**Remote-controlled ground robot for bomb disposal, with a tilting disruptor mount**

**Who and why**
- Bomb disposal teams need a small robot that one person can carry to the scene. It inspects a suspect object and aims a disruptor at it from a safe distance.
- Each robot is built to order for one team, 50 a year in all. The team services it with hand tools.
- This is a premium product: reliability comes before price.

**Disruptor (supplied by its own certified maker)**
- 443 mm long, at most 88 mm in diameter, up to 3 kg.
- Held on a plain cylinder, 72 mm in diameter and 58 mm long. The muzzle is 294 mm ahead of its middle.
- Its maker's own keyed unit does the firing. We only pass its data pair through.
- We deliver an inert practice dummy with the same outline, about 2.5 kg.

**Carrying**
- At most 13 kg, dummy included.
- Fits a case 500 x 450 x 370 mm inside, barrel level.

**Driving**
- 4.5 km/h, and turns on the spot.
- Clears debris 40 mm high.
- Climbs, and holds without power, on a 20 degree slope with the disruptor on.
- Carries 5 kg on its deck when the mount is off.
- Runs 2 hours on a charge.

**Aiming and seeing**
- Elevation from 15 degrees down to 20 up, held without power.
- Play in elevation under 5 mm per metre.
- Survives a knock of 10 N m about the tilt axis and aims again without repair.
- The driver's view ahead swings 70 degrees up and down. There is also a view behind, and one along the barrel that shows the muzzle.

**Safety and environment**
- A stop button on the robot, a stop command or a lost radio link stops all motion within 1 s.
- IP65.

# The design

**What the ground asks of the wheels**

I budget 10.3 kg. Adding up the pieces and bought parts gives nearer 11.8 kg, an estimate until the first robot is weighed, so I size the drives for the heavier figure. With 0.5 kg more for the heaviest disruptor that is 12.3 kg, or 121 N.

The mount only needs to tilt if the robot itself can point sideways. A steered axle cannot turn on the spot, so it is out. Tracks would bridge gaps, but the brief asks only for 40 mm debris. A 170 mm wheel handles that with fewer exposed parts, so I take four wheels and skid steering. The wheelbase is 195 and the track 294, because a short, wide stance turns easily.

The 20 degree slope takes 121 x sin 20 = 41 N, or 1.75 N m a side at a radius of 85 mm. Turning on the spot is harder. At a friction of 1 it takes 121/2 x 97.5/√(97.5² + 147²) x 0.085 = 2.8 N m a side.

One motor per wheel is the obvious layout. But the battery, the drive board and four 32 mm motors need 76 + 35 + 128 = 239 mm, and the tub is 227 long inside. I use one 60 W gearmotor a side and link the two axles by belt. The motor gives 1.9 N m at 215 rpm. Through 16 and 22 teeth that is 2.6 N m, about 2.5 after losses, at 156 rpm: 5.0 km/h. The current limit allows 3.2 N m for turning, which pulls 3.2/0.0175 = 183 N in a 9 mm wide belt. Eccentric idlers tension the belts from outside, with the case closed.

The axles are 12 mm stainless 303 in bearings 40 mm apart. If twice the robot's weight lands on one wheel, 240 N acts 19.5 mm outside the hub pin's hole. That is the weakest section, and bending alone gives it about 150 MPa against a yield of 190. The nut's preload comes on top, and the 37 mm² left there allow it only 40 x 37 = 1.5 kN. An M8 nut easily exceeds that, so before release the axle needs a stronger steel or the nut a set torque, and this section is to be tested.

**The nose must stay down**

I estimate the centre of mass at 128 mm above the floor and 92 ahead of the rear axle. The front then lifts at 11.8 x 9.81 x 92/128 = 83 N of thrust. The drives can give 2 x 3.2/0.085 = 75 N. With robot and barrel level that leaves 8 N, on a centre of mass still to be measured, but with the barrel up on the slope I expect lift-off near 68 N. The controller must therefore limit straight-line thrust to 85% of lift-off, about 58 N there, and climbing takes 41. An anti-tip bar would need no software, but it would add length behind the wheels.

Each motor has a spring brake that closes without power. It gives 0.05 x 28 x 22/16 = 1.9 N m a side, and the slope needs 1.75.

**Holding an aim without power**

The barrel lies 73 mm above the tilt axis, between a gearbox on the left and a plain post on the right. A linear actuator would have to sit under the barrel, and at 24 degrees up the tail is already less than 8 mm above the deck. A spur gearmotor would need a brake and would have more play. I choose a single-start worm, module 1 on a 14 mm pitch diameter. Its lead angle is 4.1 degrees, so it holds at any friction above about 0.07.

A 0.25 N m motor drives it through 18 and 24 teeth. With 33 wheel teeth and 37% efficiency the shaft gets 0.25 x 24/18 x 33 x 0.37 = 4.1 N m. I estimate the barrel's moment at 2.5 N m, still to be measured. Play of 0.05 mm at a radius of 16.5 is 3 mm per metre.

A push of 100 N on the muzzle makes 29 N m, and the bronze wheel's teeth yield near 16. So the wheel drives the shaft through a slip clutch: 3000 N x 0.12 x 2 faces x 12.3 mm gives about 9 N m. That is above the drive's peak of 8. The angle sensor reads the shaft that the cradle is clamped to, so the shown elevation stays true after a slip. Two hardened pegs in the post end the travel at 20 down and 24 up.

The clamp is a cradle with a hinged cap and two M5 screws, so the disruptor changes without disturbing the drive. The aiming camera rides on the cap. The muzzle lies 18.5 degrees below its axis, and its lens sees 24. The whole mount stands on a 4 mm foot, held to the deck by four studs with knurled nuts. Its two plugs are coded differently, so they cannot be crossed.

**Eyes at the front**

The driving camera and its lamp sit in a 48 mm drum between two ears of the tub, and turn 80 degrees each way. An Oldham coupling keeps the small motor's shaft from acting as a third bearing. A slip ring takes the turning, so no lead twists. Five 4 mm wire hoops stand 4 mm clear of the drum, to take the knock from a post that comes in between the front tyres. At full speed that is 12.3 x 1.39²/2 = 12 J, or 3 kN over those 4 mm; whether the wire bears it must still be worked out. At the rear a guard bar reaches 30 mm behind the wall, just past the main switch's toggle.

**Closing and wiring it**

Tub, belt cases, deck and battery hatch seal on 1.5 mm cord in grooves 1.15 deep. The axles and the tilt shaft have lip seals, and the head's fixed pins have O-rings. The battery holds 25.2 x 4.5 = 113 Wh and comes out through the belly. The mount's cables hang in loops with enough slack for the full tilt.

Either contact of the stop button, a stop command, or 0.5 s without a good radio frame opens one stop loop. That cuts the drives, closes the brakes, and parts and shorts the payload's data pair. Video stays on, and nothing restarts until the operator asks for it.

**Fifty a year**

A cast body would need a pattern and would still have every bearing seat machined, so I mill the tub from 6061 block. The corners of its main room have a radius of 6.5 so that a stout cutter reaches the floor. Thin flat pieces are laser-cut, and round ones are turned. The rims are turned acetal, and the tyres are bought model-truck tyres clamped by rings.

The rear-wall fittings and the head go in first. Each motor slides in through the far wall, because it is as long as the tub is wide. Then come the boards, axles with slack belts, belt cases, deck, battery and wheels. The tilt drive with its cradle is built on the bench and set on the deck, and then the dummy, the clamp's cap and the aiming camera go on. For service, four nuts and two plugs free it, and eight screws open the hatch.

**Against the brief**

Mass is 2.7 kg under the limit of 13 at the budget, but only 1.2 at the 11.8 kg estimate, so the scale must confirm it. The case is met: 446 long, 390 wide and 323 high with the barrel level. At full elevation the muzzle reaches 342. Speed is met at 5.0 km/h, and turning on the spot by calculation, with 2.8 of 3.2 N m. Debris is met, with 47 mm under the hatch and the lower guard bar, if the loaded tyres sink less than 7, which must be measured. Climbing the slope is met by calculation, with 2.5 N m a side against 1.75. Holding on it has less than a tenth in hand before the gears' friction, 1.9 against 1.75, so it is to be tested.

The deck load is met: 50 N in the middle of a strip 50 wide and 122 long gives 20 MPa in 3 mm plate that yields at 240. Running time is met at an average of 45 W, 113/45 = 2.5 h, and the real draw is to be tested.

Elevation is met at 20 down and 24 up, and the head's swing at 80 degrees. The worm holds the barrel at rest; whether it creeps while driving is to be tested. The views behind and along the barrel are met. Play is 3 mm per metre at the worm, and the whole mount is to be tested. The 10 N m knock is met by slipping, not by holding: the aim moves and must be set again. The 72 mm seat and the data pair's path are met, as is the 3 kg disruptor at an estimated 2.5 of 4.1 N m, and the dummy comes to about 2.5 kg. Stopping within 1 s is to be tested on the level, where it is close: 0.5 s to notice a lost link, then 12.3 x 1.39/45 = 0.4 s of braking. It is missed at full speed down the slope, where the brakes have only 45 - 41 = 4 N to spare. A stop there in the 0.5 s left would take 41 + 12.3 x 1.39/0.5 = 75 N, which lifts the nose when the robot backs down with the barrel up. So before release it needs both stronger spring brakes, which must also hold it on the slope with a clear margin, and a lower top speed downhill, worked out together to stay under the 58 N that the drives are to keep to there. Brakes of 0.06 N m would already pull 2 x 0.06 x 28 x 22/16/0.085 = 54 N, and the gears' friction adds to that, so it must be measured first. IP65 is to be tested. Hand tools do for battery, belts and mount, but new axle and idler bearings need a press. Each team therefore gets complete spares with the bearings already pressed on, one of each of the two kinds of axle and two kinds of idler. They fit either side and slide into place by hand. The model doesn't yet have the stronger axle steel or set nut torque, the thrust limit, the stronger brakes or the lower downhill speed. The life of belts, bearings and gearmotors has still to be worked out. The price is not costed.

Some weak spots stay open. Sideways aim depends on how the tyres skid, so its finest step must be measured. Nose lift is left to software, which must be proven on the slope. The clutch's setting drifts with friction; at 0.15 it slips at 11 N m, and at 0.10 at 7.4, below the drive's peak. So an interval for resetting it must be found before release. There is no recoil slide, so firing loads must be settled with the disruptor's maker before live use.

design.py (build123d, millimetres) builds the pieces and their assembly, and ends with product, the parts list, where each made piece names the folder of its shop programs. Its other words: bodies: what moves as one, the first standing still; joins: how the copies of a body hold; joints: a tree, each at 0 in the pose drawn; stops: copies that meet at the end of a range; couples: gears, screws, belts and cables; rolls: how it runs on the floor; cables: drawn only; order: each copy with the way it comes from, and how far; show: about six seconds of the product at work; along: threaded on before the wire is fixed; carries: the load of its use; yearly: how many are made in a year; spec: the ratings, loads, sizes and flows of such a product; drives: what moves each axis; tools: tool points with their payload. Part 1 of 4:

FILE: design.py
"""Mini EOD ground robot: four-wheel skid-steer base, tilting camera head, and a tilting mount that holds an inert disruptor dummy."""

import math
from collections import namedtuple

from build123d import *


# ---- Running gear. The muzzle points to -x; a size named _Y is the distance from the middle plane.
AXLE_X, AXLE_Z, TRACK = 97.5, 85, 294
TYRE_D, TYRE_W, CROWN_R, TYRE_WALL = 170, 96, 82.2, 2.2
TREAD_ROWS, PIN_D = 42, 3.4
TREAD_PINS = [(8.3, 2.7), (12, 2.7), (15.7, 2.7), (19.4, 2.5), (23, 2.1), (26.4, 1.6)]  # degrees off the middle, height
BAR_L, BAR_W, BAR_OFF, BAR_TURN = 9.5, 2.4, 3, 33
RIM_W, RIM_BORE, BEAD_D, BEAD_T, RIM_FLANGE, RIM_WAIST, RIM_LAND = 62, 65, 82, 3, 87, 70, 10
BEAD_GAP = 2.4  # the ring squeezes the bead by a fifth
RING_D, RING_T, RING_PCD, RING_SCREWS = 87, 2.5, 76, 5
WEB_IN, WEB_OUT, WINDOW_D, WINDOW_PCD = -21, -9, 16, 44
HEX, HUB_Y, HUB_L, HUB_D, HUB_BORE = 17, 123, 10, 18.6, 9  # 17 mm model-truck wheel hexagon
AXLE_D, AXLE_END, AXLE_TIP, COLLAR_D = 12, 60, 150, 15
PULLEY_Y, LANE, PULLEY_FLANGE, SLEEVE_END = 68, 10, 1, 100  # each belt runs in a lane, with a flange on one side at each of its two pulleys
PULLEY_W, TWIN_W = LANE + PULLEY_FLANGE, 2 * LANE + 3 * PULLEY_FLANGE
SHORT_LANE_Y, LONG_LANE_Y = PULLEY_Y + PULLEY_FLANGE, PULLEY_Y + PULLEY_W + PULLEY_FLANGE
KEY, KEY_L, KEY_DEEP, KEYWAY = 4, 20, 2.5, 7.8  # DIN 6885 key
BELT_PITCH, BELT_W, AXLE_TEETH, MOTOR_TEETH, LONG_BELT, SHORT_BELT = 5, 9, 22, 16, 102, 52  # 5MGT (GT3)
PITCH_LINE, BELT_BACK, GAP_R, GAP_DEEP, TIP_R, FLANGE_HIGH = 0.57, 1.17, 1.5, 2, 0.5, 2.3  # the belt's cord over the tips, its back over the cord, and the pulleys' 5MGT grooves
MOTOR_X, MOTOR_D, MOTOR_PCD, MOTOR_PILOT, MOTOR_SHAFT = 20.6, 32, 26, 18, (8, 18)
MOTOR_KEY, MOTOR_KEY_L, MOTOR_KEY_DEEP, MOTOR_KEYWAY = 2, 10, 1.2, 5  # DIN 6885 key
LEAD_NOTCH_W, LEAD_NOTCH_Z = 14, 60  # a motor's three leads go into the tub first, plugs on, and lie in this notch while the motor slides in over them
SADDLE_Y, SADDLE_W, SADDLE_L, SADDLE_SCREW, STRAP_EAR = 30, 10, 46, 19.5, 9.5
IDLER_X, LONG_IDLER_Z, SHORT_IDLER_Z, IDLER_THROW = 54.5, 89.7, 76.5, 3  # the eccentrics take up 4.9 of the long belt's length and 6.6 of the short one's
IDLER_BASE, IDLER_JOURNAL, IDLER_END, IDLER_FLATS, IDLER_HOLE = 17.5, 8, 98.5, 7, 4.3
CARRIER_SPIGOT, CARRIER_FLANGE, CARRIER_NOSE, CARRIER_T, CARRIER_L, CARRIER_PCD = 28, 48, 30, 8, 20, 35
CARRIER_SEAL = 41  # bore of its O-ring

# ---- Body
BELLY, TUB_TOP, DECK_T = 50, 110, 3
NOSE_X, FRONT_X, TAIL_X, DECK_FRONT = -118, -90, 146, -110
TUB_Y, CASE_Y = 66, 95
NOSE_Z, NOSE_R, DECK_Z = (BELLY + TUB_TOP) / 2, (TUB_TOP - BELLY) / 2, TUB_TOP + DECK_T
SIDE_WALL, END_WALL, FLOOR, SHELF, EAR_Y, CORNER = 5, 4.5, 2.5, 59, 58, 6.5
WALL_Y = TUB_Y - SIDE_WALL
CASE_RIM, CASE_WALL, CASE_CORNER, POST_R = 4.5, 3, 5.5, 4.5
CORD, GROOVE_W, GROOVE_DEEP = 1.5, 2, 1.15  # O-ring cord and its groove
CASE_SCREWS = [(-140, NOSE_Z), (-35, 56.5), (35, 56.5), (0, 103), (132, NOSE_Z)]
CASE_DOWELS = [(-110, 57.5), (110, 57.5)]
FLOOR_POCKETS = [(-78, -46, -22, 22), (-78, -64.5, -39, 39), (-43, 31, -23, 23), (-42, 40, 38, 58), (-42, 40, -58, -38)]
DECK_END_SCREWS = [(-86, 32), (-86, -32), (142, 26), (142, -26)]
DECK_SIDE_X, DECK_SIDE_Y, DECK_POST_R = 48, 63, 6.5  # the deck's cord runs inside all its screws
DECK_EDGE_X, DECK_EDGE_Y, DECK_TAB, TETHER_SCREWS = (-27, 27, AXLE_X), 87, (22, 9), [(-78, -52), (-78, 52)]
CORNER_SCREW = (136, 76)  # the two cap screws that stand on the deck's rear corners
BATTERY_X, BATTERY = 84, (76, 87, 41)
PLUG_NOTCH, PLUG_AT, PLUG_BODY, PLUG_NOSE = (22, 13, 14), (-37, 34), (10.2, 5.2, 8), (9, 4, 6)  # the XT30 plug lies inside the pack's outline
HATCH, HATCH_T, HATCH_SEAL, FINGER_NOTCHES = (102, 132), 3, (84, 115), (26, 108)
HATCH_SCREWS = [(x, y) for x in (-36, 0, 36) for y in (-62, 62)] + [(-47, 0), (47, 0)]
BRACKET_L, BRACKET_T, BRACKET_Y, BRACKET_FOOT, PAD_T, PAD_GAP = 64, 1.5, 44.5, 56, 5, 3.4
BRACKET_SCREWS = [(x, y) for x in (-20, 20) for y in (-52.5, 52.5)]
BRACKET_Z = BELLY + BATTERY[2] + PAD_GAP
BOARD_T, SPACER_H, CLINCH_H = 1.6, 6, 5
DRIVE_BOARD_X, DRIVE_BOARD, DRIVE_BOARD_HOLES = -61.5, (35, 112), [(x, k * y) for x, y in ((-7.5, 46), (14, 41.5)) for k in (-1, 1)]
BRIDGES, HEAT_PAD = [(5, 30), (5, -31)], (14, 14, 7)  # under each wheel bridge a soft pad, squeezed by 1, leads its heat into the floor
CONTROL_BOARD, CONTROL_BOARD_HOLES = (68, 84), [(x, y) for x in (-26, 26) for y in (-35, 35)]
SOCKETS = [(-64, -49), (-58, 47)]
AERIAL_X, AERIAL, ELBOW = -58, (36, 50, 8), (-75, 33)
RADIO_X, RADIO, RADIO_STUD_Y = -61, (32, 52, 12), 14
SWITCH_AT, CHARGE_AT, REAR_CAMERA_AT, VENT_AT, STOP_AT = (-46, 98), (-46, 72), (0, 88), (46, 101), (46, 76)  # y and z on the rear wall
BUMPER_REACH, BUMPER_BAR, BUMPER_T, BUMPER_Y, BUMPER_LEG, BUMPER_EDGE = 30, 8, 9, 58, 9, 1  # the rear guard ends behind switch and stop button, and flush with the tyres' round
HEAD_LEAD, LEAD_CLIP, HEAD_LEAD_D, HEAD_LEAD_HOLE = (-75, 87), (-94, 60.5), 3.5, 9  # x and z of the way from the left belt case into the tub, and of the clip before it

# ---- Camera head and its guard
HEAD_X, HEAD_D, HEAD_Y, WINDOW_Y, HEAD_RANGE = -123, 48, 56.8, 29, 80
CUP_BORE, CUP_FLOOR, CUP_SPIGOT, WINDOW_BORE = 40, 8, 5, 44
CHASSIS_X, CHASSIS_T, CHASSIS_H, CHASSIS_SCREW = 5, 8, 29, 11.5
HEAD_CAMERA_Y, HEAD_LAMP_Y, HEAD_MOTOR_Y, CLIP_Y, SLIP_RING_CLIP_Y = -15, 8.5, 48.6, 33, 36
HEAD_PIN_D, HEAD_PIN_END, HEAD_PIN_TOP, HEAD_PIN_FLANGE, HEAD_PIN_SCREW, HEAD_BUSH_D = 12, 50, 67.5, 24, 9.2, 14
HEAD_STOP_R, HEAD_STOP_W, HEAD_STOP_DEEP = 20.3, 3.4, 3.2  # a screw in each ear runs in a groove in the cup
EAR_WAY, EAR_WAY_TOP = (6.6, 4), 77  # the head's lead is threaded through the left ear first, and lies in this channel while the head goes up into place
SLIP_RING_D, SLIP_RING_Y, SLIP_RING_L, ROTOR_D, ROTOR_L = 12.5, 30, 16, 5.5, 3.5
HOOPS, HOOP_PITCH, HOOP_R, HOOP_WIRE, HOOP_SEAT = 5, 29.5, 30, 4, 10
GUARD_Y, GUARD_T, GUARD_SCREW = 62.5, 8, (-94, 32)

# ---- Mount. Sizes of what tilts are measured from the tilt axis.
PIVOT_X, PIVOT_Z, TILT, TILT_DOWN, TILT_UP = 31, 137, 2.5, 20, 24
FOOT_T, FOOT_HALF, FOOT_Y, STUD_X, STUD_Y, RAIL_ARM = 4, 30, 93, 69, 72, 10
CABLE_CLIP, VIDEO_CABLE_D = (-24, -3), 4
HOUSING_Y, HOUSING_L, HOUSING_W, HOUSING_WALL = 72, 52, 32, 3
HOUSING_Z = DECK_Z + FOOT_T - PIVOT_Z
CAP_L, CAP_W, CAP_WALL, FRONT_CAP_Z, REAR_CAP_Z = 20, 31, 3, 8.5, -11
PLATE, PLATE_T, PLATE_EDGE, PLATE_SCREWS, PLATE_SPIGOT = (40, 38), 3, 0.8, [(x, z) for x in (-16, 16) for z in (-15, 15)], 2.5
MODULE, WHEEL_TEETH, WORM_PD, PINION_TEETH, GEAR_TEETH = 1, 33, 14, 18, 24
WHEEL_SHIFT = 0.5  # the worm wheel's profile shift, in modules, which thickens its roots
WORM_Z = (MODULE * WHEEL_TEETH + WORM_PD) / 2 + MODULE * WHEEL_SHIFT
TILT_MOTOR_Z = WORM_Z + MODULE * (PINION_TEETH + GEAR_TEETH) / 2
WORM_LEAD, WORM_PLAY = math.pi * MODULE, 0.05  # all the play at the wheel: 3 mm a metre at the muzzle
WORM_L, WORM_SHIM, WHEEL_FACE, WHEEL_ROOM, GEAR_FACE, GEAR_HUB, BACKLASH = 20, 0.3, 8, 37.4, 4, 5, 0.12
FRONT_CAP_SCREWS = [(y, WORM_Z + 12) for y in (-12.2, 12.2)]
REAR_CAP_SCREWS = [(y, WORM_Z) for y in (-12.2, 12.2)]
CAP_SOCKET_Z, CAP_GLANDS, CAP_LEAD_Z = 32, [(-6.5, 8), (6.5, 8)], 53
SHAFT_D, SHAFT_NEAR, NEAR_BEARING_Y, SEAL_BOSS, SEAL_BOSS_Y = 12, 80, 51, 30, 43
SEAT_D, SEAT_FLATS, FAR_JOURNAL = 11, 9, 10  # the shaft steps down, so that only its own journal enters each bearing
POST_Y, POST_T, POST_TOP, POST_FOOT, POST_HALF, FOOT_SCREW, PEG_Z, PEG_D = 47, 10, 20, 26, 46, 20, 26, 6
BORE_Z, BORE_D, CLAMP_L, CLAMP_Y, CLAMP_TOP, CLAMP_SLIT = 73, 72, 58, 42, 116, 1
LUG_Y, LUG_TOP, LUG_Z, LUG_SCREWS, LUG_SEAT = 54, 118, 54, [(-16, 47.5), (16, 47.5)], 88
HINGE_Y, HINGE_Z, HINGE_R, HINGE_PIN, KNUCKLE = -45, 72, 6.5, 5, 34
LEG_T, LEG_FOOT, LEG_TOP, LEG_GAP, LEG_CAP_T, LEG_SCREW = 12, 15, 30, 0.3, 8, 9.5
CLUTCH_D, CLUTCH_T, WHEEL_BORE, CLUTCH_FLATS, CLUTCH_THREAD = 31.5, 3, 16, 14.4, 14
DISC_D, DISC_BORE, DISC_T, DISC_H, DISC_FREE = 31.5, 16.3, 1.75, 2.05, 2.45  # DIN 2093 A disc spring, fitted and free
RAIL_FROM, RAIL_TO, RAIL_W, RAIL_H, DOVETAIL, RAIL_SCREWS = -27, 19, 21.2, 14, 6, (-5, 11)  # 21.2 mm accessory rail
SHOE_W, SHOE_TOP, SHOE_STEP, ARM_T, CROSS_SCREWS, CROSS_Z = 30, 141, 4, 6, (-22, -15), 127
CAMERA_Z, CAMERA_FRONT, CAMERA_BACK, CAMERA_D, BEZEL_L, BACK_T, CAMERA_PCD = 164, -32, 33, 44, 12, 5, 24
DUMMY_ROLL = 15
MUZZLE, NOSE_SEAM, TAIL_SEAM, TAIL_END = -294, -75, 67, 149
MUZZLE_FLATS, COLLAR_FLATS, NUT_FLATS = (36, MUZZLE, -275), (50, -171, -139), (66, NOSE_SEAM, -60)  # across, from, to
FRONT_KNURL, REAR_KNURL = (82, -52, -40), (88, TAIL_SEAM, 79)  # diameter, from, to

# ---- Holes. kind: drill, pointed (it ends in the drill's point), ream, tap, sunk (for a countersunk screw of size d), counterbore or seat; out: the way that the mouth faces.
Holes = namedtuple("Holes", "kind d depth out spots through pitch", defaults=(False, 0))
UP, DOWN, LEFT, RIGHT, FRONT, BACK = (0, 0, 1), (0, 0, -1), (0, -1, 0), (0, 1, 0), (-1, 0, 0), (1, 0, 0)
COARSE = {2: 0.4, 2.5: 0.45, 3: 0.5, 4: 0.7, 5: 0.8, 6: 1, 8: 1.25, 12: 1.75, 16: 2}
CLEAR = {2: 2.4, 2.5: 2.9, 3: 3.4, 4: 4.5, 5: 5.5, 8: 8.4}
LEAD_IN, EDGE_BREAK, CENTRE_HOLE = 0.4, 0.3, 2.2
TIGHT, SNUG = 0.02, 0.01  # holes for pressed dowels, and K7 seats for bearings, are so much under size
SLIDING, AXLE_FLOAT = 0.01, 0.25  # the axle bearings' H7 seats are so much over size, and so much further apart than the bearings
BASE, TOP = (Align.CENTER, Align.CENTER, Align.MIN), (Align.CENTER, Align.CENTER, Align.MAX)
BEARINGS = {"6901": (12, 24, 6, 15.8), "6900": (10, 22, 6, 13.8), "6802": (15, 24, 5, 17.9), "719/6": (6, 15, 5, 8.8), "719/7": (7, 17, 5, 10.2)}  # bore, outside, width, inner ring


def facing(at, out):
    return Location(Plane(at, z_dir=out))


def circle_of(d, count, start=0):
    return [(d / 2 * math.cos(a), d / 2 * math.sin(a)) for a in (math.radians(start + 360 * k / count) for k in range(count))]


def drill(*sets):
    """Cuts sets of holes in the part that is being built. A blind thread has its core drilled two pitches deeper, a blind reamed hole 1 mm."""
    for kind, d, depth, out, spots, through, pitch in sets:
        with Locations(*[facing(at, out) for at in spots]):
            Cylinder((CLEAR[d] if kind == "sunk" else d) / 2, depth, align=TOP, mode=Mode.SUBTRACT)
            if kind == "sunk":
                Cone(d / 2, 1.12 * d, 0.62 * d, align=TOP, mode=Mode.SUBTRACT)
            if kind == "seat":
                Cone(d / 2, d / 2 + LEAD_IN, LEAD_IN, align=TOP, mode=Mode.SUBTRACT)
            if kind == "tap" and not through:
                pitch = pitch or COARSE[d]
                Cylinder((d - pitch) / 2, depth + 2 * pitch, align=TOP, mode=Mode.SUBTRACT)
            if kind == "pointed" or kind == "ream" and not through:
                size, deep = (d, depth) if kind == "pointed" else (round(d - 0.2, 1), depth + 1)
                Cylinder(size / 2, deep, align=TOP, mode=Mode.SUBTRACT)
                add(Solid.make_cone(size / 2, 0, 0.3 * size, Plane((0, 0, -deep), z_dir=DOWN)), mode=Mode.SUBTRACT)


def half_section(outline):
    """The sketch that is revolved about z, from points (diameter, z)."""
    with BuildSketch(Plane.XZ) as section:
        Polygon(*[(d / 2, z) for d, z in outline], align=None)
    return section.sketch


def centre_hole(z, inward):
    """The points of a 60 degree centre hole in an outline, from the axis out."""
    return [(0, z + inward * CENTRE_HOLE), (2 * CENTRE_HOLE * math.tan(math.radians(30)), z)]


def ring_outline(bore, d, start, end, edge=0.3):
    """A plain ring with a lead-in on every edge."""
    e = 2 * edge
    return [(bore + e, start), (d - e, start), (d, start + edge), (d, end - edge), (d - e, end), (bore + e, end), (bore, end - edge), (bore, start + edge)]


def neck(d, start, end):
    """Turns a groove down to that diameter in the part that is being built."""
    revolve(half_section([(d, start), (d + 20, start), (d + 20, end), (d, end)]), Axis.Z, mode=Mode.SUBTRACT)


def break_rims(*rims):
    """Chamfers round edges (diameter, z) of the part that is being built."""
    chamfer([edge for edge in edges().filter_by(GeomType.CIRCLE) if any(math.dist((2 * edge.radius, edge.arc_center.Z), rim) < 0.01 for rim in rims)], EDGE_BREAK)


def wrench_flats(across, start, end):
    with Locations(*[(k * (across / 2 + 10), 0, start) for k in (-1, 1)]):
        Box(20, 60, end - start, align=BASE, mode=Mode.SUBTRACT)


def corners(builder, convex=True):
    """The sharp corners of a sketch's outline that point outward, or inward."""
    face, found = builder.face(), []
    edges = face.outer_wire().order_edges()
    spots = [edge @ t for edge in edges for t in (0, 0.5)]
    sense = sum(a.cross(b).Z for a, b in zip(spots, spots[1:] + spots[:1]))
    for before, after in zip(edges, edges[1:] + edges[:1]):
        turn = (before % 1).cross(after % 0).Z * math.copysign(1, sense)
        if (turn > 0.05) if convex else (turn < -0.05):
            found.append(face.vertices().sort_by_distance(after @ 0)[0])
    return found


def cord_along(path):
    with BuildPart() as cord:
        with BuildSketch(Plane(path @ 0, z_dir=path % 0)):
            Circle(CORD / 2)
        sweep(path=path)
    return cord.part


def groove_along(line):
    """The sketch of a cord's groove, round the outline of the given sketch."""
    with BuildSketch() as groove:
        add(Face(line.faces()[0].outer_wire().offset_2d(GROOVE_W / 2)))
        add(Face(line.faces()[0].outer_wire().offset_2d(-GROOVE_W / 2)), mode=Mode.SUBTRACT)
    return groove.sketch


# ================================================================ Body
def flank(inset=0, corner=0):
    """The body as seen from the side, in x and z: a round nose and a square tail."""
    with BuildSketch() as side:
        with Locations((NOSE_X, NOSE_Z)):
            Circle(NOSE_R - inset)
            Rectangle(TAIL_X - NOSE_X - inset, 2 * (NOSE_R - inset), align=(Align.MIN, Align.CENTER))
        if corner:
            fillet(side.vertices().group_by(Axis.X)[-1], corner)
    return side.sketch


DECK_POSTS = DECK_END_SCREWS + [(i * DECK_SIDE_X, k * DECK_SIDE_Y) for i in (-1, 1) for k in (-1, 1)]
DECK_SCREWS = DECK_POSTS + [(AXLE_X, k * DECK_SIDE_Y) for k in (-1, 1)]


def tub_room():
    with BuildSketch() as room:
        with Locations(((FRONT_X + TAIL_X) / 2, 0)):
            Rectangle(TAIL_X - FRONT_X - 2 * END_WALL, 2 * WALL_Y)
        with Locations(*DECK_POSTS):
            Circle(DECK_POST_R, mode=Mode.SUBTRACT)
        with Locations((AXLE_X, WALL_Y + 35.5), (AXLE_X, -WALL_Y - 35.5)):
            Circle(40, mode=Mode.SUBTRACT)  # the walls swell behind the rear bearings
        fillet(corners(room), CORNER)
    return room.sketch


def deck_seal_line():
    with BuildSketch() as line:
        add(Face(tub_room().faces()[0].outer_wire().offset_2d(END_WALL / 2)))
    return line.sketch


def hatch_seal_line():
    with BuildSketch() as line:
        with Locations((BATTERY_X, 0)):
            RectangleRounded(*HATCH_SEAL, 10)
    return line.sketch


def idler_spots(side):
    """x and z of the screws of that side's idlers: the long belt's, then the short belt's."""
    return [(side * IDLER_X, LONG_IDLER_Z), (-side * IDLER_X, SHORT_IDLER_Z)]


def tub_side_holes(side):
    """side is -1 for the left wall, where the motor drives the rear axle, and 1 for the right, where it drives the front axle."""
    out, y, axles = (0, side, 0), side * TUB_Y, (-AXLE_X, AXLE_X)
    return [Holes("seat", 24 + SLIDING, 6, out, [(x, y, AXLE_Z) for x in axles]),  # 6901 bearings, H7
            Holes("counterbore", 19, 6.6, out, [(x, y, AXLE_Z) for x in axles]),
            Holes("seat", HEAD_PIN_D, TUB_Y - EAR_Y, out, [(HEAD_X, y, NOSE_Z)], True),
            Holes("tap", 3, 5.75, out, [(x, y, z) for x, z in (*CASE_SCREWS[:3], (HEAD_X - HEAD_PIN_SCREW, NOSE_Z))]),  # blind, in the ear and the floor
            Holes("tap", 3, SIDE_WALL, out, [(x, y, z) for x, z in CASE_SCREWS[3:]], True),
            Holes("ream", 3 - TIGHT, 4, out, [(x, y, z) for x, z in CASE_DOWELS]),
            Holes("counterbore", MOTOR_PILOT + 0.05, SIDE_WALL, out, [(-side * MOTOR_X, y, AXLE_Z)], True),
            Holes("drill", CLEAR[3], SIDE_WALL, out, [(u - side * MOTOR_X, y, AXLE_Z + v) for u, v in circle_of(MOTOR_PCD, 4, 45)], True),
            Holes("tap", 4, SIDE_WALL + 3, out, [(x, y, z) for x, z in idler_spots(side)], True),
            Holes("tap", 3, TUB_Y - EAR_Y, out, [(HEAD_X, y, NOSE_Z - side * HEAD_STOP_R)], True)]


SADDLE_SCREWS = [(-side * MOTOR_X + k * SADDLE_SCREW, -side * SADDLE_Y) for side in (-1, 1) for k in (-1, 1)]
GUARD_SEAT = DECK_Z - GUARD_T - NOSE_Z
TUB_HOLES = [
    Holes("tap", 3, 6, UP, [(x, y, TUB_TOP) for x, y in DECK_SCREWS]),
    *[Holes("tap", 3, 7, (0, 0, k), [(GUARD_SCREW[0], y * GUARD_SCREW[1], NOSE_Z + k * GUARD_SEAT) for y in (-1, 1)]) for k in (-1, 1)],
    Holes("tap", 3, 5.5, UP, [(x, y, SHELF) for x, y in SADDLE_SCREWS] + [(DRIVE_BOARD_X + x, y, SHELF) for x, y in DRIVE_BOARD_HOLES]),  # 2 mm of floor stay under these
    Holes("tap", 3, 5.75, DOWN, [(BATTERY_X + x, y, BELLY) for x, y in HATCH_SCREWS]),
    Holes("tap", 3, SHELF - BELLY, DOWN, [(BATTERY_X + x, y, BELLY) for x, y in BRACKET_SCREWS], True),  # inside the hatch's seal
    *tub_side_holes(-1), *tub_side_holes(1),
    Holes("tap", 3, 5.75, LEFT, [(LEAD_CLIP[0], -TUB_Y, LEAD_CLIP[1])]),
    Holes("drill", HEAD_LEAD_HOLE, SIDE_WALL, LEFT, [(HEAD_LEAD[0], -TUB_Y, HEAD_LEAD[1])], True)]
TUB_REAR_HOLES = [*[Holes("tap", d, END_WALL, BACK, [(TAIL_X, *at)], True, pitch) for d, pitch, at in ((12, 1, VENT_AT), (16, 1, STOP_AT), (10, 0.75, CHARGE_AT))],
                  Holes("drill", 12.2, END_WALL, BACK, [(TAIL_X, *SWITCH_AT)], True),
                  Holes("drill", 20.25, END_WALL, BACK, [(TAIL_X, *REAR_CAMERA_AT)], True),  # and held by its back nut
                  Holes("tap", 3, 11, BACK, [(TAIL_X, k * BUMPER_Y, BELLY + BUMPER_T / 2) for k in (-1, 1)])]


def make_tub():
    with BuildSketch() as bay:  # room for the camera head, between the ears
        with Locations((FRONT_X, 0)):
            Rectangle(80, 2 * EAR_Y, align=(Align.MAX, Align.CENTER))
        with Locations(*[(FRONT_X, k * GUARD_SCREW[1]) for k in (-1, 1)]):
            Circle(8, mode=Mode.SUBTRACT)  # ribs for the guard's screws
        fillet(corners(bay), CORNER)
    with BuildSketch() as opening:  # for the other side's motor and its leads
        Circle((MOTOR_D + 1) / 2)
        with Locations((0, LEAD_NOTCH_Z - AXLE_Z)):
            SlotOverall(AXLE_Z - LEAD_NOTCH_Z, LEAD_NOTCH_W, 90, (Align.MIN, Align.CENTER))
        fillet(corners(opening, False), 2)
    with BuildPart() as tub:
        extrude(Plane.XZ * flank(), amount=TUB_Y, both=True)
        extrude(Plane.XY.offset(SHELF) * tub_room(), amount=TUB_TOP - SHELF, mode=Mode.SUBTRACT)
        extrude(bay.sketch, amount=TUB_TOP, mode=Mode.SUBTRACT)
        with BuildSketch(Plane.XY.offset(NOSE_Z + GUARD_SEAT), Plane.XY.offset(NOSE_Z - GUARD_SEAT - GUARD_T)):  # seats of the guard bars
            with Locations((FRONT_X - 40, 0)):
                RectangleRounded(80, 2 * GUARD_Y + 0.6, 3.2)
        extrude(amount=GUARD_T, mode=Mode.SUBTRACT)
        with BuildSketch(Plane.XY.offset(BELLY)):
            with Locations((HEAD_X, -EAR_Y)):
                RectangleRounded(EAR_WAY[0], 2 * EAR_WAY[1], 3.2)
        extrude(amount=EAR_WAY_TOP - BELLY, mode=Mode.SUBTRACT)
        for side in (-1, 1):  # each motor goes in through the far wall, and its brake stays in the opening
            extrude(Pos(side * MOTOR_X, side * TUB_Y, AXLE_Z) * (Plane.XZ * opening.sketch), amount=SIDE_WALL, dir=(0, -side, 0), mode=Mode.SUBTRACT)
        with BuildSketch(Plane.XY.offset(BELLY + FLOOR)):
            for x0, x1, y0, y1 in FLOOR_POCKETS:
                with Locations(((x0 + x1) / 2, (y0 + y1) / 2)):
                    RectangleRounded(x1 - x0, y1 - y0, CORNER)
        extrude(amount=SHELF - BELLY - FLOOR, mode=Mode.SUBTRACT)
        with BuildSketch(Plane.XY.offset(BELLY)):  # the battery goes in from below
            with Locations((BATTERY_X, 0)):
                RectangleRounded(BATTERY[0] + 1, BATTERY[1] + 1, CORNER)
                RectangleRounded(*FINGER_NOTCHES, CORNER)
        extrude(amount=SHELF - BELLY, mode=Mode.SUBTRACT)
        extrude(Plane.XY.offset(TUB_TOP) * groove_along(deck_seal_line()), amount=GROOVE_DEEP, dir=DOWN, mode=Mode.SUBTRACT)
        extrude(Plane.XY.offset(BELLY) * groove_along(hatch_seal_line()), amount=GROOVE_DEEP, dir=UP, mode=Mode.SUBTRACT)
        drill(*TUB_HOLES, *TUB_REAR_HOLES)
    return tub.part


def case_holes(side):
    out, back, inside = (0, side, 0), (0, -side, 0), side * (CASE_Y - CASE_WALL)
    return [Holes("seat", CARRIER_SPIGOT, CASE_WALL, back, [(x, inside, AXLE_Z) for x in (-AXLE_X, AXLE_X)], True),
            Holes("sunk", 3, CASE_WALL, back, [(x + u, inside, AXLE_Z + v) for x in (-AXLE_X, AXLE_X) for u, v in circle_of(CARRIER_PCD, 4, 45)], True),
            Holes("drill", 3.05, 7, back, [(x, side * TUB_Y, z) for x, z in CASE_DOWELS]),
            Holes("drill", CLEAR[3], CASE_Y - TUB_Y, out, [(x, side * CASE_Y, z) for x, z in CASE_SCREWS], True),
            Holes("seat", IDLER_JOURNAL, CASE_WALL, back, [(x, inside, z) for x, z in idler_spots(side)], True),
            Holes("tap", 3, CASE_RIM, UP, [(x, side * DECK_EDGE_Y, TUB_TOP) for x in DECK_EDGE_X], True),
            Holes("tap", 4, CASE_RIM + 1, UP, [(CORNER_SCREW[0], side * CORNER_SCREW[1], TUB_TOP)], True)]


def belt_case(side):
    """The two cases are mirror images but for the holes of their idlers."""
    lugs = [(CASE_SCREWS[0], 180), (CASE_SCREWS[-1], 0), *[(at, 90 if at[1] > NOSE_Z else 270) for at in CASE_SCREWS[1:-1] + CASE_DOWELS]]
    with BuildSketch() as room:
        add(flank(CASE_RIM))
        for at, turn in lugs:  # they grow out of the rim, clear of the belts
            with Locations(at):
                Circle(POST_R, mode=Mode.SUBTRACT)
                Rectangle(20, 2 * POST_R, turn, (Align.MIN, Align.CENTER), mode=Mode.SUBTRACT)
        offset(amount=-CASE_CORNER)
        offset(amount=CASE_CORNER)
    joint, out = Plane.XZ.offset(-side * TUB_Y), (0, side, 0)
    with BuildPart() as case:
        extrude(joint * flank(), amount=CASE_Y - TUB_Y, dir=out)
        extrude(joint * room.sketch, amount=CASE_Y - TUB_Y - CASE_WALL, dir=out, mode=Mode.SUBTRACT)
        extrude(joint * groove_along(flank(CASE_RIM / 2, CASE_CORNER)), amount=GROOVE_DEEP, dir=out, mode=Mode.SUBTRACT)
        drill(*case_holes(side))
    return case.part


def make_left_belt_case():
    return belt_case(-1)


def make_right_belt_case():
    return belt_case(1)


BUMPER_HOLES = [Holes("sunk", 3, BUMPER_REACH, BACK, [(BUMPER_REACH, k * BUMPER_Y, BUMPER_T / 2) for k in (-1, 1)], True)]


def make_rear_guard():
    with BuildPart() as guard:
        with BuildSketch() as plan:
            Rectangle(BUMPER_REACH, 2 * BUMPER_Y + BUMPER_LEG, align=(Align.MIN, Align.CENTER))
            RectangleRounded(2 * (BUMPER_REACH - BUMPER_BAR), 2 * BUMPER_Y - BUMPER_LEG, CORNER, mode=Mode.SUBTRACT)
        extrude(amount=BUMPER_T)
        chamfer(guard.faces().sort_by(Axis.Z)[0].edges(), BUMPER_EDGE)
        drill(*BUMPER_HOLES)
    return guard.part


RADIO_STUDS = [(RADIO_X, k * RADIO_STUD_Y) for k in (-1, 1)]
STUDS = [(i * STUD_X, k * STUD_Y) for i in (-1, 1) for k in (-1, 1)]
DECK_HOLES = [Holes("sunk", 3, DECK_T, UP, [(x, y, DECK_T) for x, y in DECK_SCREWS + [(x, k * DECK_EDGE_Y) for k in (-1, 1) for x in DECK_EDGE_X]], True),
              Holes("ream", 3, DECK_T, UP, [(x, y, DECK_T) for x, y in RADIO_STUDS], True),  # M3 clinch studs, under the aerial's bond
              Holes("ream", 5, DECK_T, UP, [(PIVOT_X + x, y, DECK_T) for x, y in STUDS], True),  # M5 clinch studs
              Holes("tap", 6, DECK_T, UP, [(*ELBOW, DECK_T)], True, 0.75),
              Holes("drill", CLEAR[4], DECK_T, UP, [(CORNER_SCREW[0], k * CORNER_SCREW[1], DECK_T) for k in (-1, 1)], True),
              Holes("tap", 3, DECK_T, UP, [(x, y, DECK_T) for x, y in TETHER_SCREWS], True)]  # for the tethers of the sockets' caps, which are off while the mount is on


def make_deck():
    with BuildPart() as deck:
        with BuildSketch() as plan:
            with Locations((DECK_FRONT, 0)):
                Rectangle(TAIL_X - DECK_FRONT, 2 * CASE_Y, align=(Align.MIN, Align.CENTER))
                Rectangle(FRONT_X - DECK_FRONT, 2 * GUARD_Y + 0.6, align=(Align.MIN, Align.CENTER), mode=Mode.SUBTRACT)
            with Locations((0, CASE_Y)):
                Rectangle(*DECK_TAB, align=(Align.CENTER, Align.MIN))
            fillet(plan.vertices(), 2)
            with Locations(*SOCKETS):
                Circle(16.2 / 2, mode=Mode.SUBTRACT)  # M12 panel sockets
        extrude(amount=DECK_T)
        drill(*DECK_HOLES)
    return deck.part


HATCH_HOLES = [Holes("sunk", 3, HATCH_T, UP, [(x, y, HATCH_T) for x, y in HATCH_SCREWS], True)]


def make_battery_hatch():
    with BuildPart() as hatch:
        with BuildSketch():
            RectangleRounded(*HATCH, 8)
        extrude(amount=HATCH_T)
        drill(*HATCH_HOLES)
    return hatch.part


CLINCH_HOLE = 4.2  # M3 clinch standoff


def make_battery_bracket():
    t, high = BRACKET_T, BRACKET_Z - SHELF
    half = [(BRACKET_FOOT, t / 2), (BRACKET_Y + t / 2, t / 2), (BRACKET_Y + t / 2, high + t / 2)]
    with BuildPart() as bracket:
        with BuildLine(Plane.YZ):
            FilletPolyline(*half, *[(-y, z) for y, z in half[::-1]], radius=1.5 * t)
        with BuildSketch(Plane.XZ.offset(-BRACKET_FOOT)):
            Rectangle(BRACKET_L, t, align=(Align.CENTER, Align.MIN))
        sweep()
        drill(Holes("drill", CLEAR[3], t, UP, [(x, y, t) for x, y in BRACKET_SCREWS]), Holes("drill", CLINCH_HOLE, t, UP, [(x, y, high + t) for x, y in CONTROL_BOARD_HOLES]))
    return bracket.part


PAD = (44, 76)


def make_battery_pad():
    with BuildPart() as pad:
        with BuildSketch():
            RectangleRounded(*PAD, 5)
        extrude(amount=PAD_T)
    return pad.part


def bare_board(size, holes, d=3.2):
    with BuildPart() as board:
        with BuildSketch():
            RectangleRounded(*size, 3)
            with Locations(*holes):
                Circle(d / 2, mode=Mode.SUBTRACT)
        extrude(amount=BOARD_T)
    return board.part


def make_drive_board():
    return bare_board(DRIVE_BOARD, DRIVE_BOARD_HOLES)


def make_control_board():
    return bare_board(CONTROL_BOARD, CONTROL_BOARD_HOLES)


SENSOR_BOARD, SENSOR_HOLES = (28, 24), [(-11, 0), (11, 0)]


def make_sensor_board():
    return bare_board(SENSOR_BOARD, SENSOR_HOLES, 2.2)


# ================================================================ Wheel drives
SADDLE_H = AXLE_Z - SHELF - 0.5
SADDLE_HOLES = [Holes("drill", CLEAR[3], SADDLE_H, UP, [(k * SADDLE_SCREW, 0, -0.5) for k in (-1, 1)], True)]
STRAP_HOLES = [Holes("drill", CLEAR[3], STRAP_EAR - 0.5, UP, [(k * SADDLE_SCREW, 0, STRAP_EAR) for k in (-1, 1)], True)]


def make_motor_saddle():
    with BuildPart() as saddle:
        with BuildSketch(Plane.XZ):
            with Locations((0, -0.5)):
                Rectangle(SADDLE_L, SADDLE_H, align=(Align.CENTER, Align.MAX))
            Circle(MOTOR_D / 2, mode=Mode.SUBTRACT)
        extrude(amount=SADDLE_W / 2, both=True)
        drill(*SADDLE_HOLES)
    return saddle.part


def make_motor_strap():
    with BuildPart() as strap:
        with BuildSketch(Plane.XZ):
            with Locations((0, 0.5)):
                Rectangle(SADDLE_L, MOTOR_D / 2 + 2.5, align=(Align.CENTER, Align.MIN))
            with Locations(*[(k * (SADDLE_SCREW + 5.5), STRAP_EAR) for k in (-1, 1)]):
                RectangleRounded(20, 20, 1.7, align=(Align.CENTER, Align.MIN), mode=Mode.SUBTRACT)
            Circle(MOTOR_D / 2, mode=Mode.SUBTRACT)
        extrude(amount=SADDLE_W / 2, both=True)
        drill(*STRAP_HOLES)
    return strap.part


# The axle is measured along z from the robot's middle plane, and the sleeve, spacer and pulleys on it from their own ends.
HUB_END = HUB_Y + HUB_L
AXLE_INNER = [(11, AXLE_END), (AXLE_D, AXLE_END + 0.5), (AXLE_D, TUB_Y), (COLLAR_D, TUB_Y)]
AXLE_OUTER = [(6.4, AXLE_TIP), (8, AXLE_TIP - 0.8), (8, HUB_END - 1), (HUB_BORE - 0.02, HUB_END - 1.5), (HUB_BORE - 0.02, HUB_Y), (11.4, HUB_Y), (AXLE_D, HUB_Y - 1), (AXLE_D, PULLEY_Y), (COLLAR_D, PULLEY_Y)]
KEY_Y, HUB_PIN_Y, AXLE_THREAD = PULLEY_Y + TWIN_W / 2, HUB_Y + 4.5, HUB_END + 2
AXLE_HOLES = [Holes("ream", 3, HUB_BORE, BACK, [(HUB_BORE / 2, 0, HUB_PIN_Y)], True)]  # the pin slides in, and the rim's hexagon shuts it in


def make_axle():
    with BuildPart() as axle:
        revolve(half_section([(0, AXLE_END), *AXLE_INNER, *AXLE_OUTER[::-1], *centre_hole(AXLE_TIP, -1)[::-1]]), Axis.Z)
        with BuildSketch(Plane((AXLE_D / 2 - KEY_DEEP, 0, KEY_Y), x_dir=UP, z_dir=BACK)):
            SlotOverall(KEY_L, KEY)
        extrude(amount=KEY, mode=Mode.SUBTRACT)
        drill(*AXLE_HOLES)
    return axle.part


SLEEVE = ring_outline(12.1, 15.5, 0, SLEEVE_END - PULLEY_Y - TWIN_W)  # the outer bearing is pressed on as far as this sleeve
SPACER_W = TWIN_W - PULLEY_W
SPACER = ring_outline(12.1, 19, 0, SPACER_W)


def make_axle_sleeve():
    with BuildPart() as sleeve:
        revolve(half_section(SLEEVE), Axis.Z)
    return sleeve.part


def make_pulley_spacer():
    with BuildPart() as spacer:
        revolve(half_section(SPACER), Axis.Z)
        Box(KEYWAY, KEY + 0.1, SPACER_W, align=(Align.MIN, Align.CENTER, Align.MIN), mode=Mode.SUBTRACT)
    return spacer.part


# Stock pulleys are 14 wide over their flanges and have a hub, so these are made: a twin for each driven axle, and one with a single flange for each motor and each other axle.
Pulley = namedtuple("Pulley", "teeth bore key keyway width flange holes", defaults=((),))


def pitch_radius(teeth):
    return teeth * BELT_PITCH / (2 * math.pi)


def tip_radius(teeth):
    return pitch_radius(teeth) - PITCH_LINE


MOTOR_PULLEY_SCREW = Holes("tap", 2.5, tip_radius(MOTOR_TEETH) - MOTOR_SHAFT[0] / 2 + 0.3, BACK, [(tip_radius(MOTOR_TEETH), 0, PULLEY_W / 2)], True)  # through a groove, onto the key
TWIN_PULLEY = Pulley(AXLE_TEETH, AXLE_D + 0.03, KEY, KEYWAY, TWIN_W, PULLEY_W)
AXLE_PULLEY = Pulley(AXLE_TEETH, AXLE_D + 0.03, KEY, KEYWAY, PULLEY_W, LANE)
MOTOR_PULLEY = Pulley(MOTOR_TEETH, MOTOR_SHAFT[0], MOTOR_KEY, MOTOR_KEYWAY, PULLEY_W, 0, [MOTOR_PULLEY_SCREW])


def pulley_outline(wheel):
    """From z = 0 up. The flange is bevelled toward each lane, so that it leads the belt on."""
    tip, start, end = 2 * tip_radius(wheel.teeth), wheel.flange, wheel.flange + PULLEY_FLANGE
    rim = tip + 2 * FLANGE_HIGH
    below = [(tip, 0), (tip, start), (tip + 1, start), (rim, start + 0.25)] if start else [(rim, 0)]
    return below + ([(rim, end - 0.25), (tip + 1, end), (tip, end), (tip, wheel.width)] if end < wheel.width else [(rim, end)])


def pulley_bore(wheel):
    return [(wheel.bore + 0.6, wheel.width), (wheel.bore, wheel.width - 0.3), (wheel.bore, 0.3), (wheel.bore + 0.6, 0)]


def pulley(wheel):
    tip = tip_radius(wheel.teeth)
    with BuildSketch() as teeth:
        Circle(tip)
        with PolarLocations(tip - GAP_DEEP + GAP_R, wheel.teeth):
            Circle(GAP_R, mode=Mode.SUBTRACT)
        fillet(corners(teeth), TIP_R)
    with BuildPart() as part:
        revolve(half_section([*pulley_outline(wheel), *pulley_bore(wheel)]), Axis.Z)
        for start, end in ((0, wheel.flange), (wheel.flange + PULLEY_FLANGE, wheel.width)):
            if end > start:
                with BuildSketch(Plane.XY.offset(start)):
                    Circle(tip + FLANGE_HIGH)
                    add(teeth.sketch, mode=Mode.SUBTRACT)
                extrude(amount=end - start, mode=Mode.SUBTRACT)
        Box(wheel.keyway, wheel.key, wheel.width, align=(Align.MIN, Align.CENTER, Align.MIN), mode=Mode.SUBTRACT)
        drill(*wheel.holes)
    return part.part


def make_twin_pulley():
    return pulley(TWIN_PULLEY)


def make_axle_pulley():
    return pulley(AXLE_PULLEY)


def make_motor_pulley():
    return pulley(MOTOR_PULLEY)


BEARING_SEAT = SLEEVE_END + 6 + AXLE_FLOAT - CASE_Y  # the belt case never squeezes the bearings
CARRIER_IN = [(CARRIER_SPIGOT - 0.82, -CASE_WALL), (CARRIER_SPIGOT - 0.02, 0.4 - CASE_WALL), (CARRIER_SPIGOT - 0.02, 0), (CARRIER_FLANGE - 0.6, 0), (CARRIER_FLANGE, 0.3)]
CARRIER_OUT = [(CARRIER_NOSE - 2, CARRIER_L), (CARRIER_NOSE, CARRIER_L - 1), (CARRIER_NOSE, CARRIER_T), (CARRIER_FLANGE - 2, CARRIER_T), (CARRIER_FLANGE, CARRIER_T - 1)]
CARRIER_BORE = [(24.8, -CASE_WALL), (24 + SLIDING, 0.4 - CASE_WALL), (24 + SLIDING, BEARING_SEAT), (20, BEARING_SEAT)]  # 6901 bearing, H7
CARRIER_SEAL_BORE = [(22.6, CARRIER_L), (22, CARRIER_L - 0.8), (22, CARRIER_L - 7.5), (20, CARRIER_L - 7.5)]  # 12 x 22 x 7 shaft seal, H8
CARRIER_HOLES = [Holes("tap", 3, 5.75, DOWN, [(x, y, 0) for x, y in circle_of(CARRIER_PCD, 4, 45)])]


def make_bearing_carrier():
    with BuildPart() as carrier:
        revolve(half_section([*CARRIER_IN, *CARRIER_OUT[::-1], *CARRIER_SEAL_BORE, *CARRIER_BORE[::-1]]), Axis.Z)
        with BuildSketch():
            Circle((CARRIER_SEAL + CORD + GROOVE_W) / 2)
            Circle((CARRIER_SEAL + CORD - GROOVE_W) / 2, mode=Mode.SUBTRACT)
        extrude(amount=GROOVE_DEEP, mode=Mode.SUBTRACT)
        drill(*CARRIER_HOLES)
    return carrier.part


# Two ball bearings on an eccentric stud roll on each belt's back. The stud's journal comes out through the belt case, so that the belts are tensioned with the outer bearings
# in place: a 7 mm spanner turns it until 100 N stand in the belt, 0.25 N m on a long belt's stud and 0.35 on a short one's, and the screw through it clamps it to the tub.
# A stud is measured along z from the tub's wall, about its bearings' axis.
IDLER_BORE, IDLER_D, IDLER_W, _ = BEARINGS["6802"]
LONG_BASE, SHORT_BASE, IDLER_L = LONG_LANE_Y - TUB_Y, SHORT_LANE_Y - TUB_Y, IDLER_END - TUB_Y
IDLER_RING_Z, IDLER_FLATS_Z = CASE_Y - CASE_WALL / 2 - TUB_Y, CASE_Y + 0.3 - TUB_Y
IDLER_GROOVE = (IDLER_JOURNAL - 1.6, IDLER_RING_Z - 0.65, IDLER_RING_Z + 0.65)  # for a 6 x 1 O-ring


def idler_seat(base):
    return [(IDLER_BORE - 0.8, base + LANE), (IDLER_BORE, base + LANE - 0.4), (IDLER_BORE, base), (IDLER_BASE, base), (IDLER_BASE, 0)]  # 6802 bearings, k5


def idler_journal(base):
    return [(IDLER_JOURNAL - 0.63, IDLER_L), (IDLER_JOURNAL - 0.03, IDLER_L - 0.3), (IDLER_JOURNAL - 0.03, base + LANE)]

def idler_stud(base):
    with BuildPart() as journal:
        revolve(half_section([(0, IDLER_L), *idler_journal(base), (0, base + LANE)]), Axis.Z)
        neck(*IDLER_GROOVE)
        wrench_flats(IDLER_FLATS, IDLER_FLATS_Z, IDLER_L)
    with BuildPart() as stud:
        revolve(half_section([(0, base + LANE), *idler_seat(base), (0, 0)]), Axis.Z)
        with Locations((IDLER_THROW, 0, 0)):
            add(journal.part)
        drill(Holes("drill", IDLER_HOLE, IDLER_L, UP, [(IDLER_THROW, 0, IDLER_L)], True))
    return stud.part


def make_idler_stud():
    return idler_stud(LONG_BASE)


def make_short_idler_stud():
    return idler_stud(SHORT_BASE)


HUB = ring_outline(HUB_BORE, HUB_D, 0, HUB_L)  # it bears on 28 mm2 of the axle's shoulder
HUB_HOLES = [Holes("drill", 3.25, HEX, BACK, [(HEX / 2, 0, HUB_PIN_Y - HUB_Y)], True)]  # with play, so that the hub seats on the shoulder and not on the pin


def make_hex_hub():
    with BuildPart() as hub:
        revolve(half_section(HUB), Axis.Z)
        with BuildSketch():
            RegularPolygon(HEX / 2 - 0.03, 6, major_radius=False, rotation=30)
        extrude(amount=HUB_L, mode=Mode.INTERSECT)
        drill(*HUB_HOLES)
    return hub.part


RIM_LIP = [(BEAD_D - 1, RIM_W / 2), (BEAD_D, RIM_W / 2 - 0.5), (BEAD_D, RIM_W / 2 - BEAD_GAP), (RIM_FLANGE, RIM_W / 2 - BEAD_GAP)]
RIM_HOLES = [Holes("drill", WINDOW_D, WEB_OUT - WEB_IN, DOWN, [(x, y, WEB_IN) for x, y in circle_of(WINDOW_PCD, RING_SCREWS, 36)], True),
             *[Holes("tap", 2.5, 6.5, (0, 0, k), [(x, y, k * RIM_W / 2) for x, y in circle_of(RING_PCD, RING_SCREWS)]) for k in (-1, 1)]]
HEX_FLOOR = HUB_END - TRACK / 2


def rim_bore(side, web):
    return [(RIM_BORE + 1, side * RIM_W / 2), (RIM_BORE, side * (RIM_W / 2 - 0.5)), (RIM_BORE, web), (CLEAR[8], web)]


def make_rim():
    outer = [*RIM_LIP, (RIM_FLANGE, RIM_W / 2 - RIM_LAND), (RIM_WAIST, RIM_W / 2 - RIM_LAND)]
    with BuildPart() as rim:
        revolve(half_section([*outer, *[(d, -z) for d, z in outer[::-1]], *rim_bore(-1, WEB_IN), *rim_bore(1, WEB_OUT)[::-1]]), Axis.Z)
        with BuildSketch(Plane.XY.offset(WEB_IN)) as socket:
            RegularPolygon(HEX / 2 + 0.02, 6, major_radius=False, rotation=30)
            fillet(socket.vertices(), 2.2)
        extrude(amount=HEX_FLOOR - WEB_IN, mode=Mode.SUBTRACT)
        drill(*RIM_HOLES)
    return rim.part


def make_bead_ring():
    with BuildPart() as ring:
        with BuildSketch():
            Circle(RING_D / 2)
            Circle(RIM_BORE / 2, mode=Mode.SUBTRACT)
            with Locations(*circle_of(RING_PCD, RING_SCREWS)):
                Circle(CLEAR[2.5] / 2, mode=Mode.SUBTRACT)
        extrude(amount=RING_T)
    return ring.part


def carcass(inset, lip):
    """The tyre's section up to a wall of that inset: a spherical crown, round shoulders, and side walls that turn in to the beads."""
    r, edge = CROWN_R - inset, math.radians(28)
    crown, widest, bead = (r * math.cos(edge), r * math.sin(edge)), (57, TYRE_W / 2 - inset), (RING_D / 2 + 0.3 + inset, lip)
    shoulder, wall = (66 - 0.6 * inset, 45.7 - 0.8 * inset), (47.5 + 0.75 * inset, 43 - 0.65 * inset)
    with BuildSketch(Plane.XZ) as section:
        with BuildLine():
            ThreePointArc(crown, (r, 0), (crown[0], -crown[1]))
            for k in (-1, 1):
                a, b, c, d, e = [(x, k * z) for x, z in (crown, shoulder, widest, wall, bead)]
                ThreePointArc(a, b, c)
                ThreePointArc(c, d, e)
            Line(bead, (bead[0], -lip))
        make_face()
    return section.sketch


def make_tyre():
    row, lip = 360 / TREAD_ROWS, RIM_W / 2

    def on_crown(turn, off):
        return Rot(0, 0, turn) * Rot(0, 90 - off, 0) * Pos(0, 0, CROWN_R - 1)

    with BuildPart() as tyre:
        revolve(carcass(0, lip), Axis.Z)
        revolve(half_section([(BEAD_D, -lip), (RING_D + 2 * TYRE_WALL, -lip), (RING_D + 2 * TYRE_WALL, lip), (BEAD_D, lip)]), Axis.Z)
        revolve(carcass(TYRE_WALL, lip), Axis.Z, mode=Mode.SUBTRACT)
        Cylinder(RING_D / 2 + 0.3 + TYRE_WALL + 0.5, 2 * (lip - BEAD_T), mode=Mode.SUBTRACT)
        pins = [on_crown(row * (n + 0.25 + k / 2 + (side > 0) / 2), side * off) * Solid.make_cone(PIN_D / 2 + 0.2, PIN_D / 2 - 0.2, 1 + high)
                for n in range(TREAD_ROWS) for side in (-1, 1) for k, (off, high) in enumerate(TREAD_PINS)]
        bar = Solid.make_box(BAR_L, BAR_W, TYRE_D / 2 - CROWN_R + 1, Plane((-BAR_L / 2, -BAR_W / 2, 0)))
        bars = [on_crown(row * (n + 0.25 + (side < 0) / 2), side * BAR_OFF) * Rot(0, 0, side * BAR_TURN) * bar for n in range(TREAD_ROWS) for side in (-1, 1)]
        add(pins + bars)
    return tyre.part


def make_tyre_foam():
    with BuildPart() as foam:
        revolve(carcass(TYRE_WALL + 0.6, RIM_W / 2), Axis.Z)
    return foam.part


# ================================================================ Camera head and guard
HOOP_SPOTS = [HOOP_PITCH * (k - HOOPS // 2) for k in range(HOOPS)]
GUARD_HOLES = [Holes("sunk", 3, GUARD_T, UP, [(GUARD_SCREW[0], k * GUARD_SCREW[1], GUARD_SEAT + GUARD_T) for k in (-1, 1)], True),
               Holes("pointed", HOOP_WIRE + 0.1, HOOP_SEAT + 0.5, FRONT, [(DECK_FRONT, y, HOOP_R) for y in HOOP_SPOTS])]


def make_guard_bar():
    with BuildPart() as bar:
        with BuildSketch(Plane.XY.offset(GUARD_SEAT)) as plan:
            with Locations((DECK_FRONT, 0)):
                Rectangle(FRONT_X - DECK_FRONT - 0.2, 2 * GUARD_Y, align=(Align.MIN, Align.CENTER))
            fillet(plan.vertices().group_by(Axis.X)[-1], 3.2)
        extrude(amount=GUARD_T)
        drill(*GUARD_HOLES)
    return bar.part


HOOP_LEG = DECK_FRONT - HEAD_X + HOOP_SEAT


def make_guard_hoop():
    with BuildPart() as hoop:
        with BuildLine(Plane.XZ):
            Line((HOOP_LEG, HOOP_R), (0, HOOP_R))
            ThreePointArc((0, HOOP_R), (-HOOP_R, 0), (0, -HOOP_R))
            Line((0, -HOOP_R), (HOOP_LEG, -HOOP_R))
        with BuildSketch(Plane((HOOP_LEG, 0, HOOP_R), z_dir=FRONT)):
            Circle(HOOP_WIRE / 2)
        sweep()
    return hoop.part


CHASSIS_Y, CHASSIS_MID = HEAD_Y - CUP_FLOOR, CHASSIS_X + CHASSIS_T / 2
CUP_RIM = WINDOW_Y - CUP_SPIGOT
CUP_SPIGOT_LINE = [(WINDOW_BORE - 0.9, CUP_RIM), (WINDOW_BORE - 0.1, CUP_RIM + 0.4), (WINDOW_BORE - 0.1, WINDOW_Y), (HEAD_D, WINDOW_Y)]
CUP_END = [(HEAD_D - 2, HEAD_Y), (HEAD_D, HEAD_Y - 1)]
CUP_INSIDE = [(CUP_BORE, CUP_RIM), (CUP_BORE, CHASSIS_Y), (HEAD_BUSH_D, CHASSIS_Y)]
CUP_BUSH_SEAT = [(HEAD_BUSH_D + 0.8, HEAD_Y), (HEAD_BUSH_D, HEAD_Y - 0.4), (HEAD_BUSH_D, CHASSIS_Y)]  # flanged bush 12 x 14, H7
CUP_GROOVE = (WINDOW_BORE - 2 * GROOVE_DEEP, CUP_RIM + 1.5, CUP_RIM + 1.5 + GROOVE_W)  # for the O-ring that seals in the window
CUP_HOLES = [Holes("sunk", 3, CUP_FLOOR, UP, [(CHASSIS_MID, k * CHASSIS_SCREW, HEAD_Y) for k in (-1, 1)], True)]


def make_head_cup():
    swing = HEAD_RANGE - 0.5  # the stop screw's play in the groove gives the rest
    with BuildLine() as stop:
        CenterArc((0, 0), HEAD_STOP_R, 90 - swing, 2 * swing)
    with BuildPart() as cup:
        revolve(half_section([*CUP_SPIGOT_LINE, *CUP_END[::-1], *CUP_BUSH_SEAT, *CUP_INSIDE[1::-1]]), Axis.Z)
        neck(*CUP_GROOVE)
        with BuildSketch(Plane.XY.offset(HEAD_Y)):
            SlotArc(stop.edge(), HEAD_STOP_W)
        extrude(amount=HEAD_STOP_DEEP, dir=DOWN, mode=Mode.SUBTRACT)
        drill(*CUP_HOLES)
    return cup.part


WINDOW_END = WINDOW_Y - 0.15
WINDOW_MOUTH = [(WINDOW_BORE + 1.2, WINDOW_END), (WINDOW_BORE, WINDOW_END - 1)]  # leads the O-ring in


def make_head_window():
    with BuildPart() as window:
        revolve(half_section([(HEAD_D, -WINDOW_END), (HEAD_D, WINDOW_END), *WINDOW_MOUTH, *[(d, -z) for d, z in WINDOW_MOUTH[::-1]]]), Axis.Z)
    return window.part


CLIP_SCREW, MODULE_SCREW = 10, 5
MODULE_SCREWS = [(y, k * MODULE_SCREW) for y in (HEAD_CAMERA_Y, HEAD_LAMP_Y) for k in (-1, 1)]
SLIP_RING_BED, SLIP_RING_SUNK = 7.6, SLIP_RING_D / 2 - CHASSIS_X
CHASSIS_HOLES = [*[Holes("tap", 3, 7, (0, side, 0), [(CHASSIS_MID, side * CHASSIS_Y, k * CHASSIS_SCREW) for k in (-1, 1)]) for side in (-1, 1)],
                 Holes("tap", 2.5, CHASSIS_T, BACK, [(CHASSIS_X + CHASSIS_T, y, k * CLIP_SCREW) for y in (CLIP_Y, -SLIP_RING_CLIP_Y) for k in (-1, 1)], True),
                 Holes("drill", CLEAR[2], CHASSIS_T, BACK, [(CHASSIS_X + CHASSIS_T, y, z) for y, z in MODULE_SCREWS], True)]


def make_head_chassis():
    with BuildPart() as chassis:
        with Locations((CHASSIS_MID, 0, 0)):
            Box(CHASSIS_T, 2 * CHASSIS_Y, CHASSIS_H)
        with BuildSketch(Plane.YZ.offset(CHASSIS_X)):  # the slip ring's bed
            with Locations((-CHASSIS_Y, 0)):
                RectangleRounded(2 * (CHASSIS_Y - SLIP_RING_Y + 3), SLIP_RING_BED, 3.2)
        extrude(amount=SLIP_RING_SUNK, mode=Mode.SUBTRACT)
        drill(*CHASSIS_HOLES)
    return chassis.part


CLIP_H, CLIP_GAP = 13.5, 0.3  # a clip stands so far off the chassis, so that its screws clamp what it holds
CLIP_HOLES = [Holes("drill", CLEAR[2.5], CLIP_H, UP, [(k * CLIP_SCREW, 0, CLIP_H) for k in (-1, 1)], True)]


def head_clip(wide, high):
    """For a unit that is so wide, and stands so high on the chassis."""
    with BuildPart() as clip:
        Box(2 * CLIP_SCREW + 7, 10, CLIP_H, align=BASE)
        Box(wide + 0.1, 10, high - CLIP_GAP, align=BASE, mode=Mode.SUBTRACT)
        drill(*CLIP_HOLES)
    return clip.part


def make_head_motor_clip():
    return head_clip(12, 10)


def make_slip_ring_clip():
    return head_clip(SLIP_RING_D, SLIP_RING_D - SLIP_RING_SUNK)


# The head hangs in its two bushes alone. Its motor drives through an Oldham coupling in the right pin: the slider's dogs slide in the hub's slot, and its fork slides
# across them on the pin's dowel, which takes up an offset of 0.4 each way.
COUPLING_D, COUPLING_FROM, COUPLING_TO, DOG, SLIDER_BORE, COUPLING_PLAY = 7, HEAD_MOTOR_Y + 1.2, HEAD_MOTOR_Y + 9, 2.5, 3.8, 0.05
HEAD_SHAFT_D, HEAD_SHAFT_FLAT, HEAD_DOWEL, HEAD_DOWEL_Y, PIVOT_PIN_TOP = 3, 1, 2, 69, 71
COUPLING_SCREW = Holes("tap", 2.5, COUPLING_D / 2 - 0.8, BACK, [(COUPLING_D / 2, 0, COUPLING_FROM + 2.6)], True)
SLIDER_FROM, SLIDER_SHOULDER, SLIDER_TO, FORK_Y = COUPLING_TO - DOG + 0.2, COUPLING_TO + 0.1, PIVOT_PIN_TOP - 0.2, HEAD_DOWEL_Y - HEAD_DOWEL / 2 - 0.2


def make_coupling_hub():
    with BuildPart() as hub:
        revolve(half_section([(HEAD_SHAFT_D, COUPLING_FROM), (COUPLING_D, COUPLING_FROM), (COUPLING_D, COUPLING_TO), (HEAD_SHAFT_D, COUPLING_TO)]), Axis.Z)
        with Locations((0, 0, COUPLING_TO)):
            Box(DOG + COUPLING_PLAY, COUPLING_D, DOG, align=TOP, mode=Mode.SUBTRACT)
        drill(COUPLING_SCREW)
    return hub.part


def make_coupling_slider():
    with BuildPart() as slider:
        revolve(half_section([(SLIDER_BORE, SLIDER_FROM), (COUPLING_D, SLIDER_FROM), (COUPLING_D, SLIDER_TO), (SLIDER_BORE, SLIDER_TO)]), Axis.Z)
        wrench_flats(DOG, SLIDER_FROM, SLIDER_SHOULDER)
        with Locations((0, 0, FORK_Y)):
            Box(COUPLING_D, HEAD_DOWEL + COUPLING_PLAY, SLIDER_TO - FORK_Y, align=BASE, mode=Mode.SUBTRACT)
    return slider.part


HEAD_PIN = [(HEAD_PIN_D - 0.9, HEAD_PIN_END), (HEAD_PIN_D - 0.03, HEAD_PIN_END + 0.8), (HEAD_PIN_D - 0.03, TUB_Y), (HEAD_PIN_FLANGE, TUB_Y), (HEAD_PIN_FLANGE, HEAD_PIN_TOP)]
PIVOT_PIN_BOSS = [(HEAD_PIN_D, HEAD_PIN_TOP), (HEAD_PIN_D, PIVOT_PIN_TOP)]
PIVOT_PIN_BORE = [(9.3, HEAD_PIN_END), (8.5, HEAD_PIN_END + 0.4), (8.5, PIVOT_PIN_TOP)]
